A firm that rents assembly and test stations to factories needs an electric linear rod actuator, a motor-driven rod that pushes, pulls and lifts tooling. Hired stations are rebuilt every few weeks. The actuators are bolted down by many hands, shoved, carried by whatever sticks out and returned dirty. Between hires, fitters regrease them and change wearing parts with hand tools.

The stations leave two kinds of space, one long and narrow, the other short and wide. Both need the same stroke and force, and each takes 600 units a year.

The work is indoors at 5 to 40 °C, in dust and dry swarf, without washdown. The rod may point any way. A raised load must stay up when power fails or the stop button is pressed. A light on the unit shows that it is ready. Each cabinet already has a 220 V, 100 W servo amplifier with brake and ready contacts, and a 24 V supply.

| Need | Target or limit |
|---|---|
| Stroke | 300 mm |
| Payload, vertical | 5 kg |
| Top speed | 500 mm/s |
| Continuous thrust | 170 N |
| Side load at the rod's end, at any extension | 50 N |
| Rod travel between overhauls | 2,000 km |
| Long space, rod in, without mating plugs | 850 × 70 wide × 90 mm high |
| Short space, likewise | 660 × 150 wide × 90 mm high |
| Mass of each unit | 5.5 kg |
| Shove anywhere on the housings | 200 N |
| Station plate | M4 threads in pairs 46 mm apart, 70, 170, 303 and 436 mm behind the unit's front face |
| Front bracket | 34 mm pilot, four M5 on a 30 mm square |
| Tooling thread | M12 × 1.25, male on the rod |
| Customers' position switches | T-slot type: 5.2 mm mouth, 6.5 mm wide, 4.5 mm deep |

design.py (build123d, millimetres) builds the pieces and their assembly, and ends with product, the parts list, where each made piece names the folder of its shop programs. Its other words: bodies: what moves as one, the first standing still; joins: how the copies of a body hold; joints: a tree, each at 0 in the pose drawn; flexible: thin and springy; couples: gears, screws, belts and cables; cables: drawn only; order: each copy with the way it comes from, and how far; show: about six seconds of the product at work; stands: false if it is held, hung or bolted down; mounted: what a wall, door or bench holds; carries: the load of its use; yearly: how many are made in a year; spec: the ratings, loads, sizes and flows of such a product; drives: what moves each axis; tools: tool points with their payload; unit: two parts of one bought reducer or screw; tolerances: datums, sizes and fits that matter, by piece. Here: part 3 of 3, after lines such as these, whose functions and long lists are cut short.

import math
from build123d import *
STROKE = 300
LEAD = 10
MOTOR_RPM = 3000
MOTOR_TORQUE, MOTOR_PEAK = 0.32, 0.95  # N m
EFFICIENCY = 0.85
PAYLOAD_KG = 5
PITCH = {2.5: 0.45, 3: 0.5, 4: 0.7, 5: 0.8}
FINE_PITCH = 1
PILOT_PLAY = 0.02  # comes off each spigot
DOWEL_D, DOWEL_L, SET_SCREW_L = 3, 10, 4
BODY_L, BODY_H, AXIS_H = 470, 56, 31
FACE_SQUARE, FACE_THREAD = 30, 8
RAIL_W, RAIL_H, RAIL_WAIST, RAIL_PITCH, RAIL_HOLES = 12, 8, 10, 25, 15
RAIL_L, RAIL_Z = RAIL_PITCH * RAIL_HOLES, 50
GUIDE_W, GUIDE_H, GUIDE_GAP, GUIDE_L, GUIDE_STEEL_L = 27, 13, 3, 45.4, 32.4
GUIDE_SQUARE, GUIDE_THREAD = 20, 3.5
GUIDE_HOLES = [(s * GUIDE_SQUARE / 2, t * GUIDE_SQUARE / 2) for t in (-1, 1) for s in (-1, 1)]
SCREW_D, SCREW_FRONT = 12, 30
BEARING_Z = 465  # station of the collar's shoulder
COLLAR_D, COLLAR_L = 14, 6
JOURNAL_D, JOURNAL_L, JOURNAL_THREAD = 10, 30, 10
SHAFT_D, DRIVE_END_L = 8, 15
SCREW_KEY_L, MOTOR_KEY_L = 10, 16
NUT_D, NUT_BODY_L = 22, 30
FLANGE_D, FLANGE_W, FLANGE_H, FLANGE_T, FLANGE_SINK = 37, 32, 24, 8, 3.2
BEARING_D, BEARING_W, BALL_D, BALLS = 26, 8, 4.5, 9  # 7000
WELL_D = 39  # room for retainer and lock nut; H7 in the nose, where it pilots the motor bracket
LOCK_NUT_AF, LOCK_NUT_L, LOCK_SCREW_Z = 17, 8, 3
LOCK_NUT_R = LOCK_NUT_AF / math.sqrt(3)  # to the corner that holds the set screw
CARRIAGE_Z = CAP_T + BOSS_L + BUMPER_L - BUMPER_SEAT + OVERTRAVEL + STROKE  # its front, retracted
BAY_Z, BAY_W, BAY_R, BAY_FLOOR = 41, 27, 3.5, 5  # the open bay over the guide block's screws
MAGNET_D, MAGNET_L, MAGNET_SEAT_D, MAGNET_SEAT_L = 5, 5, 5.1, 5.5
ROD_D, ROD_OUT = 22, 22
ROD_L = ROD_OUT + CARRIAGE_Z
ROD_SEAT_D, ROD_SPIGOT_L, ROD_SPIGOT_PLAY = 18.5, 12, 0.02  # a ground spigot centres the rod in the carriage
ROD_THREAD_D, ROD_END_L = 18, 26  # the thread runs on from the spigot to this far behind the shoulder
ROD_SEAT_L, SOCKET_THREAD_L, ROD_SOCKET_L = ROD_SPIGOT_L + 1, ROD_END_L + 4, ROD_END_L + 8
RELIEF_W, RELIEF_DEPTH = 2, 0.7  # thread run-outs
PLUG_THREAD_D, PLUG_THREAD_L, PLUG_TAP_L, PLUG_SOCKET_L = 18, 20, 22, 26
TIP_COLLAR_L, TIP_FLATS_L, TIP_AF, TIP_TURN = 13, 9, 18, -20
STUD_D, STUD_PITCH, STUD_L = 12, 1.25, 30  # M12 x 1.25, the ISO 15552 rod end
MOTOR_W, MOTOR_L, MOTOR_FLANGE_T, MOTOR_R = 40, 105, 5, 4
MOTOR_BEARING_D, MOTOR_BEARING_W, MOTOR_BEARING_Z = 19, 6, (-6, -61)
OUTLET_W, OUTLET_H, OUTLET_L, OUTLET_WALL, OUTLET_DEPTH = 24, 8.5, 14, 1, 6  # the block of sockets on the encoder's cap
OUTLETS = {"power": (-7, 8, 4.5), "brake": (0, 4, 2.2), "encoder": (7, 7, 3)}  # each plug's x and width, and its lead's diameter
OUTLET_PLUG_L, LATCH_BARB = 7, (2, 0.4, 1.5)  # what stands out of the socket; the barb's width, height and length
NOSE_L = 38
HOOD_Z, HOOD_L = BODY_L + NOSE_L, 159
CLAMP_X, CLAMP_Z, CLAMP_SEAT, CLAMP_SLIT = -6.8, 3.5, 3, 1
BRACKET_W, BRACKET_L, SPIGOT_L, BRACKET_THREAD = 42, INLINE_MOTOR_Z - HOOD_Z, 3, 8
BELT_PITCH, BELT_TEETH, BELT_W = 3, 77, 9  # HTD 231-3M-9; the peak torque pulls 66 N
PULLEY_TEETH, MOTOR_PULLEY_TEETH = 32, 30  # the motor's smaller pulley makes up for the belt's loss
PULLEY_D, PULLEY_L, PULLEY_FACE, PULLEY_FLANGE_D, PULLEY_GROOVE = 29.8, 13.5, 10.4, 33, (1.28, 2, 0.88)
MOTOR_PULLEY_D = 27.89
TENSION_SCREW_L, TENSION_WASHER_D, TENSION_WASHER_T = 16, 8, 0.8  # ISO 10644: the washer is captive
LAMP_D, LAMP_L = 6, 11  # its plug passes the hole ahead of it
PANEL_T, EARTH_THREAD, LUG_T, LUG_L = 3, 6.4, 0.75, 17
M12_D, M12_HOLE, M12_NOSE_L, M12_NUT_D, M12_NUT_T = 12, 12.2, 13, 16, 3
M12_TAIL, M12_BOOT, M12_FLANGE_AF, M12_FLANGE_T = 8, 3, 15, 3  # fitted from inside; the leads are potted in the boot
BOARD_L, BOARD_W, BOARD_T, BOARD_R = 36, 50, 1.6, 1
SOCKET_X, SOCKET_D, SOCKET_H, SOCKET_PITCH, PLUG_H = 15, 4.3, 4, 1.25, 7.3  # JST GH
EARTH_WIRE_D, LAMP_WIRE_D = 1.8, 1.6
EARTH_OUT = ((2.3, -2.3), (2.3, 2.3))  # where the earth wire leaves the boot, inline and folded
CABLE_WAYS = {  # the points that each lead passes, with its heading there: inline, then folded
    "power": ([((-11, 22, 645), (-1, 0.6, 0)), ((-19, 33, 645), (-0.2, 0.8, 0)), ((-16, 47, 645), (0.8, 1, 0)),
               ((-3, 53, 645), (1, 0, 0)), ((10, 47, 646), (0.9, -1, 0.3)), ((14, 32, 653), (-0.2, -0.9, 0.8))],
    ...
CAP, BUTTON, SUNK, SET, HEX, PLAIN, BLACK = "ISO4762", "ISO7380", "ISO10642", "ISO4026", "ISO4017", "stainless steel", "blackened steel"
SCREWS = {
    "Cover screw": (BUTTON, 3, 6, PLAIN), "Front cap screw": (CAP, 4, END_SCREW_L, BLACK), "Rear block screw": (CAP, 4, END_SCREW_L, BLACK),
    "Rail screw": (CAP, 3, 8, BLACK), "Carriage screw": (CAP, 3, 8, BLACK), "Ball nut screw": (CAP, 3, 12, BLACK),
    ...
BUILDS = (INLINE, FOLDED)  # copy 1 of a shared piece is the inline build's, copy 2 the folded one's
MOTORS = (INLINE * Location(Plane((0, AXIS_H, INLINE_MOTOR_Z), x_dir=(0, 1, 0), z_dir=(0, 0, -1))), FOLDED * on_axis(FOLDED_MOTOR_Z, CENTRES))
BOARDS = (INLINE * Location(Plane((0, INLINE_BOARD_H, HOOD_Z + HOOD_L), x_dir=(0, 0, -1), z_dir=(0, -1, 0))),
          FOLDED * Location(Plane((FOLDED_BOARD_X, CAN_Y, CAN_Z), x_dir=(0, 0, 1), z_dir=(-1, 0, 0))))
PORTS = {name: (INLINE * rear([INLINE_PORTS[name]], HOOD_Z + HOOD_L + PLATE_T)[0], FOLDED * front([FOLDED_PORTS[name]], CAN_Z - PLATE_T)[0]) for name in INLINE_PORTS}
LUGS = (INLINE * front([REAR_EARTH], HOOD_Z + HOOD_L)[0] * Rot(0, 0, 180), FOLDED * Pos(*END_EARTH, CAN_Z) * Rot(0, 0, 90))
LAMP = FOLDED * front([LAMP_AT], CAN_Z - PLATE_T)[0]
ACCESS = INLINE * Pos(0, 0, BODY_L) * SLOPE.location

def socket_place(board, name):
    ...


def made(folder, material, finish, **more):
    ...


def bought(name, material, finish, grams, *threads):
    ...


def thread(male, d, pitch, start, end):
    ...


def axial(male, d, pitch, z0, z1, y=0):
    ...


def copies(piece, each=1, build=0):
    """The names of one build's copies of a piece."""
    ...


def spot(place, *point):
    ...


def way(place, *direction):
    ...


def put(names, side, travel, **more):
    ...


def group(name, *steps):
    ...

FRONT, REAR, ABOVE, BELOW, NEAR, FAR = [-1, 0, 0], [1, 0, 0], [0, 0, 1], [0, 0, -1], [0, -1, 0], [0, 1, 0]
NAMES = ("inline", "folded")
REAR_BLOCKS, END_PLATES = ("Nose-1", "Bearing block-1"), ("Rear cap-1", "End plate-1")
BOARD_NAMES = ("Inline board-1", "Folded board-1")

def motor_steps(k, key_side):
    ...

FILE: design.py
def body_steps(k):
    """Guide, screw, rod, end blocks and top cover of one build."""
    n, name = k + 1, NAMES[k]
    inner, outer, cover_screws = copies("Bearing inner ring", 2, k), copies("Bearing outer ring", 2, k), copies("Cover screw", 3, k)
    return [
        {"put": [f"Base-{n}"], **({"from": ABOVE, "travel": 30} if k else {})},
        put([f"Rail-{n}", f"Guide block-{n}"], ABOVE, 40),
        put(copies("Rail screw", RAIL_HOLES, k)[:-3], ABOVE, 30),
        put(copies("Rail screw", RAIL_HOLES, k)[-3:], ABOVE, 30, aside={f"Guide block-{n}": [-100, 0, 0]}),
        put(f"Carriage-{n}", ABOVE, 40),
        put(copies("Carriage screw", 4, k), ABOVE, 40),  # 1.3 N m, with the lip pressed against the guide block
        put(copies("Magnet", 2, k), FRONT, 10),
        put([f"Ball screw-{n}", f"Ball nut-{n}"], REAR, BODY_L),
        put(copies("Ball nut screw", 4, k), REAR, 30),  # snug, so that the flange lies flat but slides
        put(f"Tip support-{n}", FRONT, 30),
        put(f"Circlip-{n}", FRONT, 20),
        group(f"{name} rod and tip", {"put": [f"Rod-{n}"]}, put(f"Rod tip-{n}", FRONT, 25)),  # 25 N m, against the rod's flats
        put(f"@{name} rod and tip", FRONT, ROD_L + 30),  # 20 N m, by a socket on the tip's flats, with the carriage held
        group(f"{name} rear block", {"put": [REAR_BLOCKS[k]]}, *[put([a, b], REAR, 60) for a, b in zip(inner, outer)], put(f"Retainer-{n}", REAR, 40),
              put(copies("Retainer screw", 4, k), REAR, 40),  # 0.6 N m, crosswise
              put(f"Rear bumper-{n}", FRONT, 20), put(copies("Rear dowel", 2, k), FRONT, 30)),
        put(f"@{name} rear block", REAR, 80),
        put(copies("Rear block screw", 4, k), REAR, 50),
        put(f"Spacer-{n}", REAR, 40),
        group(f"{name} lock nut", {"put": [f"Lock nut-{n}"]}, put(f"Lock screw-{n}", (ABOVE, BELOW)[k], 10)),
        put(f"@{name} lock nut", REAR, 40),
        # the carriage is run to the rear, where the bearings centre the ball nut, then forward, where a ball-end driver gives the nut's screws 1.3 N m
        group(f"{name} front cap", {"put": [f"Front cap-{n}"]}, put(f"Rod bush-{n}", FRONT, 25), put(f"Wiper-{n}", FRONT, 10), put(f"Bumper-{n}", REAR, 20)),
        put(copies("Front dowel", 2, k), FRONT, 15),
        put(f"@{name} front cap", FRONT, 110),
        put(copies("Front cap screw", 4, k), FRONT, 30),
        put(f"Jam nut-{n}", FRONT, 30),
        put(f"Top cover-{n}", ABOVE, 60),
        put(cover_screws[::2], NEAR, 15),
        put(cover_screws[1], FAR, 15),
        put(f"Cover bolt-{n}", FAR, 15),  # beside a folded motor, an open spanner reaches it from above
        put(f"Grease plug-{n}", FAR, 10),
    ]


def on_board(k, part):
    """One build's sockets, or the plugs in them."""
    return [f"Three-way {part}-{k + 1}", *[f"Two-way {part}-1"] * k]


def in_motor(k):
    return [f"{name.capitalize()} plug-{k + 1}" for name in OUTLETS]


def electric_steps(k):
    """The end plate is built and wired on the bench; its three leads are plugged into the motor, and it closes the cover."""
    n, name, face = k + 1, NAMES[k], way(BOARDS[k], 0, 0, 1)
    outside, inside = ((REAR, FRONT), (FRONT, REAR))[k]
    return [
        group(f"{name} end plate", {"put": [END_PLATES[k]]}, put([f"Power connector-{n}", f"Power insert-{n}"], inside, 25),
              put([f"Encoder connector-{n}", f"Encoder insert-{n}"], inside, 25), put(copies("Panel nut", 2, k), outside, 15),
              put(f"Earth lug-{n}", inside, 10), put(f"Spring washer-{n}", inside, 10), put(f"Earth screw-{n}", inside, 15),
              put("Status lamp-1", outside, 15) if k else put(copies("Motor cover dowel", 2, 1), inside, 15),
              group(f"{name} board", {"put": [BOARD_NAMES[k]]}, put([f"Signal header-{n}", *on_board(k, "socket")], face, 15)),
              put(f"@{name} board", inside, 20), put(copies("Header screw", 2, k), inside, 20), put(on_board(k, "plug"), face, 15)),
        put(in_motor(k), outside, 70),
        put(f"@{name} end plate", outside, BOARD_L + 10),
    ]


ORDER = [  # every screw but the earth screws and the belt cover's goes in with threadlocker, which is listed as a join on the rod only
    *body_steps(0),
    put("Screw key-1", FAR, 3, path=[[0, 3, 0], [30, 0, 0]]),
    group("screw hub", {"put": ["Coupling hub-1"]}, put("Clamp screw-1", ABOVE, 15)),
    put("@screw hub", REAR, 40),
    put("Spider-1", REAR, 20),
    put("Motor bracket-1", REAR, 40),
    group("inline motor", *motor_steps(0, ABOVE), put("Coupling hub-2", FRONT, 25), put("Clamp screw-2", FAR, 15)),
    put("@inline motor", REAR, 50),
    put(copies("Inline motor screw", 4), REAR, MOTOR_L + 45),
    put("Access plate-1", way(ACCESS, 0, 0, 1), 15),
    put(copies("Access screw", 2), way(ACCESS, 0, 0, 1), 15),
    put(copies("Motor cover dowel", 2), REAR, 15),
    put("Inline motor cover-1", REAR, HOOD_L),
    put(copies("Tie screw", 2), REAR, HOOD_L + 20),  # 1.2 N m
    *electric_steps(0),
    put(copies("Rear cap screw", 4), REAR, 20),
    put("Light pipe-1", ABOVE, 15),
    *body_steps(1),
    put("Blanking screw-1", BELOW, 10),
    put("Screw key-2", FAR, 10),
    put("Screw pulley-1", REAR, 25),
    put("Pulley screw-1", FAR, 10),
    put("Pulley screw-2", ABOVE, 10),
    put(copies("Belt plate dowel", 2), REAR, 15),
    put("Belt plate-1", REAR, 30),
    put(copies("Belt plate screw", 4), REAR, 25),
    group("folded motor", *motor_steps(1, FAR), put("Motor plate-1", REAR, 35), put(copies("Folded motor screw", 4), FRONT, MOTOR_L + 15),
          put("Motor pulley-1", REAR, 25), put("Pulley screw-3", FAR, 10), put("Pulley screw-4", ABOVE, 10),
          put("Folded motor cover-1", FRONT, MOTOR_L + 10), put(copies("Motor cover screw", 4), REAR, 20),
          *electric_steps(1), put(copies("End plate screw", 4), FRONT, 20)),
    put("@folded motor", FRONT, 40),
    {"put": ["Belt-1"], "in_place": "wound"},  # the endless belt is hooked over the flanged pulley and slid onto the plain one
    put(copies("Tension screw", 4), REAR, 25),  # snug, so that the motor stays square but slides
    put("Draw screw-1", FAR, 20),  # until a span rings at 310 Hz: 36 N in each, 72 N on a shaft that bears 78; then the tension screws get 1.2 N m
    put("Belt cover-1", REAR, 30),
    put(copies("Belt cover washer", 4), REAR, 15),
    put(copies("Belt cover screw", 4), REAR, 25),  # 0.25 N m
]


def moving_parts(k):
    n = k + 1
    slide = [f"{part}-{n}" for part in ("Rod", "Rod tip", "Jam nut", "Carriage", "Guide block", "Ball nut")] + copies("Magnet", 2, k) + copies("Carriage screw", 4, k) + copies("Ball nut screw", 4, k)
    # the tip support is free on its journal, and turns with the screw only while it isn't bearing on the rod
    screw = [f"{part}-{n}" for part in ("Ball screw", "Screw key", "Tip support", "Circlip", "Spacer", "Lock nut", "Lock screw")] + copies("Bearing inner ring", 2, k)
    return slide, screw


def build_joins(k):
    n = k + 1
    return [
        [f"Rod bush-{n}", f"Front cap-{n}", "press"], [f"Wiper-{n}", f"Front cap-{n}", "press"], [f"Grease plug-{n}", f"Top cover-{n}", "snap"],
        [f"Bumper-{n}", f"Front cap-{n}", "snap"], [f"Rear bumper-{n}", REAR_BLOCKS[k], "snap"],
        *[[outer, REAR_BLOCKS[k], "press"] for outer in copies("Bearing outer ring", 2, k)],
        *[[magnet, f"Carriage-{n}", "glue"] for magnet in copies("Magnet", 2, k)],
        [f"Rod-{n}", f"Carriage-{n}", "glue"], [f"Rod tip-{n}", f"Rod-{n}", "glue"],  # threadlocker
        *[[part, BOARD_NAMES[k], "solder"] for part in (f"Signal header-{n}", *on_board(k, "socket"))],
        *[[plug, socket, "press"] for plug, socket in zip(on_board(k, "plug"), on_board(k, "socket"))],
        *[[plug, f"Motor encoder-{n}", "snap"] for plug in in_motor(k)],
    ]


def lead_end(k, name):
    """Where a lead leaves its plug on the motor, and its heading."""
    return ["frame", spot(MOTORS[k], OUTLETS[name][0], MOTOR_W / 2 + OUTLET_WALL, -MOTOR_L - OUTLET_PLUG_L / 2), way(MOTORS[k], 0, -1, 0)]


def plug_end(k, name):
    place = socket_place(BOARDS[k], name)
    return ["frame", spot(place, 0, 0, PLUG_H), way(place, 0, 0, -1)]


def port_end(k, name, x=0, y=0, sense=1):
    place = PORTS[name][k]
    return ["frame", spot(place, x, y, -M12_TAIL - M12_BOOT), way(place, 0, 0, sense)]


def lug_end(k):
    return ["frame", spot(LUGS[k], LUG_L, 0, 2.2), way(LUGS[k], -1, 0, 0)]


def cable(d, colour, k, name, start, end):
    between = [["frame", spot(BUILDS[k], *point), way(BUILDS[k], *heading)] for point, heading in CABLE_WAYS[name][k]]
    return {"d": d, "finish": f"{colour} rubber", "through": [start, *between, end]}


ALU, EXTRUDED, SATIN, BRIGHT = "aluminium 6061-T6", "aluminium 6063-T6", "#b9bcc0 anodised aluminium", "#d6d8db anodised aluminium"
MOTOR = "AC servo motor 40 mm frame, 220 V 100 W, 0.32 N m at 3000 rpm, 5000 rpm at most, with 24 V brake, 17-bit absolute encoder and sockets"
BALL_SCREW = "ball screw and nut 12 x 10, C7, ends machined, 3.8 kN"
GUIDE = f"profile rail and carriage miniature 12, long, {RAIL_L} long, 3.72 kN"
BEARING = "angular contact ball bearing 7000-2RZ, 10 x 26 x 8, sealed both sides, greased for life, matched back to back"
POWER_PORT = "circular connector M12 S, male, 3 pins and earth, panel, rear mount, with potted leads, 630 V, 12 A"
SIGNAL_PORT = "circular connector M12 A, male, 8 pins, panel, rear mount, with potted screened leads, 30 V, 2 A"
PANEL_THREAD = axial(True, M12_D, FINE_PITCH, -PANEL_T, M12_NOSE_L)
PULLEY_THREADS = {d: [thread(False, 3, PITCH[3], (x * SHAFT_D / 2, y * SHAFT_D / 2, PULLEY_L / 2), (x * d / 2, y * d / 2, PULLEY_L / 2)) for x, y in ((1, 0), (0, 1))]
                  for d in (PULLEY_D, MOTOR_PULLEY_D)}
THRUST = 2 * math.pi * EFFICIENCY / LEAD * 1000  # N for each N m at the motor
TIP_Z = -ROD_OUT - TIP_COLLAR_L - STUD_L

product = {
    "name": "Electric rod actuator, 100 W, inline and folded builds",
    "yearly": 600,  # of each build
    "pieces": {
        "Base": made("base", EXTRUDED, SATIN),

        "Top cover": made("top_cover", EXTRUDED, BRIGHT),
        "Front cap": made("front_cap", ALU, SATIN),
        "Carriage": made("carriage", ALU, "aluminium", threads=[axial(False, ROD_THREAD_D, FINE_PITCH, ROD_SEAT_L, SOCKET_THREAD_L, AXIS_H)]),
        "Rod": made("rod", "steel C45", "chrome", threads=[axial(True, ROD_THREAD_D, FINE_PITCH, ROD_L + ROD_SPIGOT_L + RELIEF_W, ROD_L + ROD_END_L),
                                                           axial(False, PLUG_THREAD_D, FINE_PITCH, 0, PLUG_TAP_L)]),
        "Rod tip": made("rod_tip", "stainless steel 303", "stainless steel",
                        threads=[axial(True, PLUG_THREAD_D, FINE_PITCH, RELIEF_W, PLUG_THREAD_L), axial(True, STUD_D, STUD_PITCH, -TIP_COLLAR_L - STUD_L, -TIP_COLLAR_L - RELIEF_W)]),
        "Tip support": made("tip_support", "acetal (POM)", "white plastic"),
        "Retainer": made("retainer", "free-cutting steel 11SMnPb30", "blackened steel"),
        "Spacer": made("spacer", "free-cutting steel 11SMnPb30", "blackened steel"),
        "Bumper": made("bumper", "TPU", "#a5432b rubber"),
        "Rear bumper": made("rear_bumper", "TPU", "black rubber"),  # black, so that the front one isn't taken for it
        "Nose": made("nose", ALU, BRIGHT),
        "Access plate": made("access_plate", ALU, BRIGHT),
        "Motor bracket": made("motor_bracket", ALU, "aluminium"),
        "Inline motor cover": made("inline_motor_cover", EXTRUDED, BRIGHT),
        "Inline board": made("inline_board", "FR4", "green"),
        "Rear cap": made("rear_cap", ALU, BRIGHT),
        "Bearing block": made("bearing_block", ALU, SATIN),
        "Belt plate": made("belt_plate", ALU, SATIN),
        "Belt cover": made("belt_cover", "PC-ABS", "#60646c plastic"),
        "Motor plate": made("motor_plate", ALU, BRIGHT),
        "Folded motor cover": made("folded_motor_cover", EXTRUDED, BRIGHT),
        "Folded board": made("folded_board", "FR4", "green"),
        "End plate": made("end_plate", ALU, SATIN),
        "Motor frame": bought(MOTOR, "aluminium", "black paint", 165),
        "Motor stator": bought(MOTOR, "laminated silicon steel", "steel", 125),
        "Motor windings": bought(MOTOR, "copper", "copper", 85),
        "Motor rotor": bought(MOTOR, "steel with neodymium magnets", "bright steel", 135),
        "Motor bearing": bought(MOTOR, "bearing steel", "bright steel", 7),
        "Motor brake": bought(MOTOR, "mild steel with a copper coil", "zinc steel", 120),
        "Motor encoder": bought(MOTOR, "PBT", "black plastic", 40),
        "Ball screw": bought(BALL_SCREW, "bearing steel", "bright steel", 385, axial(True, SCREW_D, LEAD, SCREW_FRONT - BEARING_Z, -COLLAR_L),
                             axial(True, JOURNAL_D, FINE_PITCH, JOURNAL_L - JOURNAL_THREAD, JOURNAL_L)),
        "Ball nut": bought(BALL_SCREW, "bearing steel", "grey steel", 95, axial(False, SCREW_D, LEAD, -NUT_BODY_L, FLANGE_T)),
        "Rail": bought(GUIDE, "bearing steel", "ground steel", 244),
        "Guide block": bought(GUIDE, "bearing steel", "ground steel", 54, *[thread(False, 3, PITCH[3], (x, GUIDE_H, z), (x, GUIDE_H - GUIDE_THREAD, z)) for x, z in GUIDE_HOLES]),
        "Bearing inner ring": bought(BEARING, "bearing steel", "bright steel", 5),
        "Bearing outer ring": bought(BEARING, "bearing steel", "bright steel", 14),
        "Lock nut": bought("hexagon bearing lock nut M10x1, 17 across flats, with a brass pad", "steel C45", "blackened steel", 10, axial(False, JOURNAL_D, FINE_PITCH, 0, LOCK_NUT_L),
                           thread(False, 3, PITCH[3], (0, JOURNAL_D / 2, LOCK_SCREW_Z), (0, LOCK_NUT_R, LOCK_SCREW_Z))),
        "Circlip": {**bought("shaft circlip DIN 471 8 x 0.8, groove 7.6 x 0.9", "spring steel", "blackened steel", 0.24), "flexible": True},
        "Rod bush": bought("wrapped composite bush 22 x 25 x 15", "mild steel strip with sintered bronze and PTFE lining", "bronze", 12),
        "Wiper": bought("rod wiper ring G 22 x 28 x 4, NBR with a steel insert", "rubber NBR", "black rubber", 1.8),
        "Grease plug": bought("rubber blanking plug 6 mm", "rubber NBR", "black rubber", 0.2),
        "Screw key": bought(f"round-ended key DIN 6885, 2 x 2, {SCREW_KEY_L} long", "steel C45", "bright steel", 0.3),
        "Motor key": bought(f"round-ended key DIN 6885, 2 x 2, {MOTOR_KEY_L} long", "steel C45", "bright steel", 0.5),
        "Coupling hub": bought("jaw coupling clamping hub 20 mm, bore 8 with keyway, 5 N m", "aluminium", "aluminium", 8,
                               thread(False, 2.5, PITCH[2.5], (CLAMP_X, -CLAMP_SLIT / 2, CLAMP_Z), (CLAMP_X, -7, CLAMP_Z))),
        "Spider": bought("jaw coupling spider 20 mm, polyurethane 98 Shore A", "TPU", "red rubber", 1.5),
        "Screw pulley": bought(f"timing pulley HTD 3M, {PULLEY_TEETH} teeth, 9 mm belt, bore 8, keyway, plain", "aluminium 6061", "aluminium", 21, *PULLEY_THREADS[PULLEY_D]),
        "Motor pulley": bought(f"timing pulley HTD 3M, {MOTOR_PULLEY_TEETH} teeth, 9 mm belt, stepped bore 8, keyway, flanged", "aluminium 6061", "aluminium", 22, *PULLEY_THREADS[MOTOR_PULLEY_D]),
        "Belt": {**bought(f"timing belt round-tooth 3 mm, 9 wide, endless, {BELT_TEETH * BELT_PITCH} long, {BELT_TEETH} teeth", "rubber", "black rubber", 4.6), "flexible": True},
        "Tension screw": bought(f"socket cap screw M4 x {TENSION_SCREW_L} with captive washer, ISO 10644 S", "alloy steel", BLACK, 2.6,
                                axial(True, 4, PITCH[4], -TENSION_SCREW_L, -TENSION_WASHER_T)),
        "Power connector": bought(POWER_PORT, "brass, nickel plated", "nickel", 11, PANEL_THREAD),
        "Power insert": bought(POWER_PORT, "pa66 with brass pins", "dark grey plastic", 2.5),
        "Encoder connector": bought(SIGNAL_PORT, "brass, nickel plated", "nickel", 11, PANEL_THREAD),
        "Encoder insert": bought(SIGNAL_PORT, "pa66 with brass pins", "dark grey plastic", 2),
        "Panel nut": bought("slotted round panel nut M12x1, 16 wide, 3 thick, brass", "brass", "nickel", 2.42, axial(False, M12_D, FINE_PITCH, 0, M12_NUT_T)),
        "Signal header": bought("shrouded board connector, 10 pins, 3.5 mm pitch, angled, with screw flange, 160 V, 8 A", "pa66 with brass pins", "black plastic", 7),
        "Three-way socket": bought("board connector socket JST GH, 3 pins, 50 V, 1 A", "pa66 with brass pins", "white plastic", 0.2),
        "Two-way socket": bought("board connector socket JST GH, 2 pins, 50 V, 1 A", "pa66 with brass pins", "white plastic", 0.15),
        "Three-way plug": bought("crimp connector plug JST GH, 3 pins, 50 V, 1 A", "PBT", "white plastic", 0.1),
        "Two-way plug": bought("crimp connector plug JST GH, 2 pins, 50 V, 1 A", "PBT", "white plastic", 0.1),
        "Power plug": bought("crimp connector plug, 4 pins, keyed and latched, angled, 600 V, 5 A", "pa66 with brass pins", "black plastic", 1),
        "Brake plug": bought("crimp connector plug, 2 pins, keyed and latched, angled, 600 V, 5 A", "pa66 with brass pins", "black plastic", 0.5),
        "Encoder plug": bought("crimp connector plug, 6 pins and screen, keyed and latched, angled, 50 V, 1 A", "pa66 with brass pins", "black plastic", 0.9),
        "Earth lug": bought("crimp ring terminal M4, 0.5-1.5 mm2", "copper, tinned", "tin", 0.6),
        "Spring washer": bought("spring lock washer M4, DIN 127 B, 4.1 x 7.6 x 0.9", "zinc steel", "zinc steel", 0.19),
        "Light pipe": bought("press-in light pipe 3 mm, barbed", "PC", "#46c47e plastic", 0.1),
        "Status lamp": bought("press-in LED indicator 7 x 7, barbed, 2 V 10 mA, with leads", "PC", "#45484c plastic", 0.6),
        "Magnet": {"bought": f"MAGNET {MAGNET_D}x{MAGNET_L}"},
        "Jam nut": {"bought": f"ISO4035 M{STUD_D}x{STUD_PITCH}", "finish": "zinc steel"},
        "Belt cover washer": {"bought": "ISO7089 M3", "finish": PLAIN},
        **{name: {"bought": f"ISO2338 {DOWEL_D}x{DOWEL_L}"} for name in ("Front dowel", "Rear dowel", "Motor cover dowel", "Belt plate dowel")},
        **{name: {"bought": f"{standard} M{d}x{length}", "finish": finish} for name, (standard, d, length, finish) in SCREWS.items()},
    },
    "bodies": {
        "frame": ["Base-1", "Base-2"],  # two separate actuators, each bolted down by itself
        "inline rod": moving_parts(0)[0],
        # the spider lets the inline motor wind a little against the screw
        "inline screw": moving_parts(0)[1] + ["Spider-1", "Motor rotor-1", "Motor key-1", *copies("Coupling hub", 2), *copies("Clamp screw", 2)],
        "folded rod": moving_parts(1)[0],
        "folded screw": moving_parts(1)[1] + ["Screw pulley-1", *copies("Pulley screw", 2)],
        "folded motor": ["Motor rotor-2", "Motor key-2", "Motor pulley-1", *copies("Pulley screw", 2, 1)],
    },
    "joins": [
        *build_joins(0), *build_joins(1),
        ["Coupling hub-1", "Ball screw-1", "clamp"], ["Coupling hub-2", "Motor rotor-1", "clamp"],
        ["Light pipe-1", "Inline motor cover-1", "press"], ["Status lamp-1", "End plate-1", "press"],
    ],
    "joints": [  # the rods' range is the controller's; the bumpers stand beyond it
        *[{"name": f"{name} rod", "type": "slide", "on": "frame", "moves": f"{name} rod", "at": spot(build, 0, AXIS_H, CARRIAGE_Z + BAY_Z), "axis": FRONT, "range": [0, STROKE]}
          for name, build in zip(NAMES, BUILDS)],
        *[{"name": f"{name} screw", "type": "hinge", "on": "frame", "moves": f"{name} screw", "at": spot(build, 0, AXIS_H, BEARING_Z + BEARING_W), "axis": REAR}
          for name, build in zip(NAMES, BUILDS)],
        {"name": "folded motor", "type": "hinge", "on": "frame", "moves": "folded motor", "at": spot(MOTORS[1], 0, 0, MOTOR_BEARING_Z[0] / 2), "axis": REAR},
    ],
    "couples": [
        *[{"follows": f"{name} screw", "drive": f"{name} rod", "ratio": 360 / LEAD, "between": [f"Ball screw-{k + 1}", f"Ball nut-{k + 1}"], "unit": True}
          for k, name in enumerate(NAMES)],
        {"follows": "folded motor", "drive": "folded screw", "ratio": PULLEY_TEETH / MOTOR_PULLEY_TEETH, "between": ["Motor pulley-1", "Screw pulley-1"], "belt": "Belt-1"},
    ],
    "drives": [{"joint": f"{name} rod", "by": [f"Motor stator-{k + 1}", f"Motor rotor-{k + 1}"], "rated": int(MOTOR_TORQUE * THRUST), "peak": int(MOTOR_PEAK * THRUST),
                "speed": MOTOR_RPM * LEAD / 60, "brake": True} for k, name in enumerate(NAMES)],
    "tools": [{"on": f"Rod tip-{k + 1}", "at": spot(build, 0, AXIS_H, TIP_Z), "payload_kg": PAYLOAD_KG} for k, build in enumerate(BUILDS)],
    # Supplies, the same in each build; the servo amplifier, which runs the moves and reports positions, and the stop button are in the machine's cabinet.
    #   220 V three-phase, 1.1 A rated and 3.5 A peak, behind the amplifier's breaker and overload trip:
    #   power connector (12 A) -> 4 x 0.5 mm2 lead -> power plug (5 A) -> motor.
    #   Earth: power connector -> motor in that lead, and -> lug on the end plate's own stud. Joint faces, screw seats and threads are left
    #   bare of anodising, so the screws bond covers, blocks and base to both.
    #   5 V, 0.15 A from the amplifier, with the data pair and the 3.6 V of its backup cell: encoder connector -> lead -> encoder plug.
    #   The screen runs unbroken from the connector's shell to the encoder, and no core of this lead meets the board or its 24 V.
    #   24 V, 0.5 A from the cabinet: signal header J1.1 -> 1 A fuse -> J1.3 and J1.9; the even pins to J1.8 are its return.
    #   Brake, 24 V, 0.3 A: J1.3 -> stop button's contact -> J1.5 -> J2 -> brake plug -> coil -> transistor Q1. Only the amplifier's brake contact,
    #   from J1.9 to J1.7, turns Q1 on. The button's second contact opens the amplifier's safety input.
    #   Status light, 7 mA: J1.9 -> the amplifier's ready contact -> J1.10 -> resistor -> LED (on J3 when folded).
    # The motor's three leads lie in loops that let the end plate stand 60 off the cover while their plugs go in or come out.
    "cables": [
        *[cable(OUTLETS["power"][2], "orange", k, "power", lead_end(k, "power"), port_end(k, "power")) for k in (0, 1)],
        *[cable(OUTLETS["brake"][2], "red", k, "brake", lead_end(k, "brake"), plug_end(k, "brake")) for k in (0, 1)],
        *[cable(OUTLETS["encoder"][2], "black", k, "encoder", lead_end(k, "encoder"), port_end(k, "encoder")) for k in (0, 1)],
        *[cable(EARTH_WIRE_D, "green", k, "earth", port_end(k, "power", *EARTH_OUT[k], -1), lug_end(k)) for k in (0, 1)],
        cable(LAMP_WIRE_D, "grey", 1, "lamp", ["frame", spot(LAMP, 0, 0, -LAMP_L), REAR], plug_end(1, "lamp")),
    ],
    "order": ORDER,
    "tolerances": {  # the pilot that sets the inline motor on the screw's axis
        "Nose": {"features": [{"at": [0, AXIS_H, NOSE_L - SPIGOT_L / 2], "d": WELL_D, "size": "H7"}]},
        "Motor bracket": {"features": [{"at": [0, 0, -SPIGOT_L / 2], "d": WELL_D - PILOT_PLAY, "size": "js7"}]},
    },
    "show": [
        {"light": True, "seconds": 0.3},
        {"move": {"inline rod": STROKE}, "seconds": 1.4},
        {"move": {"inline rod": 0, "folded rod": STROKE}, "seconds": 1.4},
        {"move": {"inline rod": STROKE / 2, "folded rod": STROKE / 2}, "seconds": 1},
        {"move": {"inline rod": STROKE, "folded rod": STROKE}, "seconds": 1},
        {"move": {"inline rod": 0, "folded rod": 0}, "seconds": 1.4},
    ],
    "stands": False,
    "mounted": ["Base-1", "Base-2"],
    "carries": [{"on": [f"Rod tip-{n}"], "newtons": int(MOTOR_TORQUE * THRUST), "way": REAR} for n in (1, 2)],
    "spec": {
        "grams": 8800,
        "volts": 220, "watts": 200,  # 100 for each build
        "mates": [[f"Rod tip-{n}", f"M{STUD_D}x{STUD_PITCH}"] for n in (1, 2)] + [[f"Front cap-{n}", f"holes {FACE_SQUARE}"] for n in (1, 2)],
        "loads": [{"on": f"Rod tip-{k + 1}", "newtons": newtons, "way": side, "at": spot(build, 0, AXIS_H, TIP_Z)}
                  for k, build in enumerate(BUILDS) for newtons, side in ((int(MOTOR_PEAK * THRUST), REAR), (PAYLOAD_KG * 10, BELOW))],
    },
}
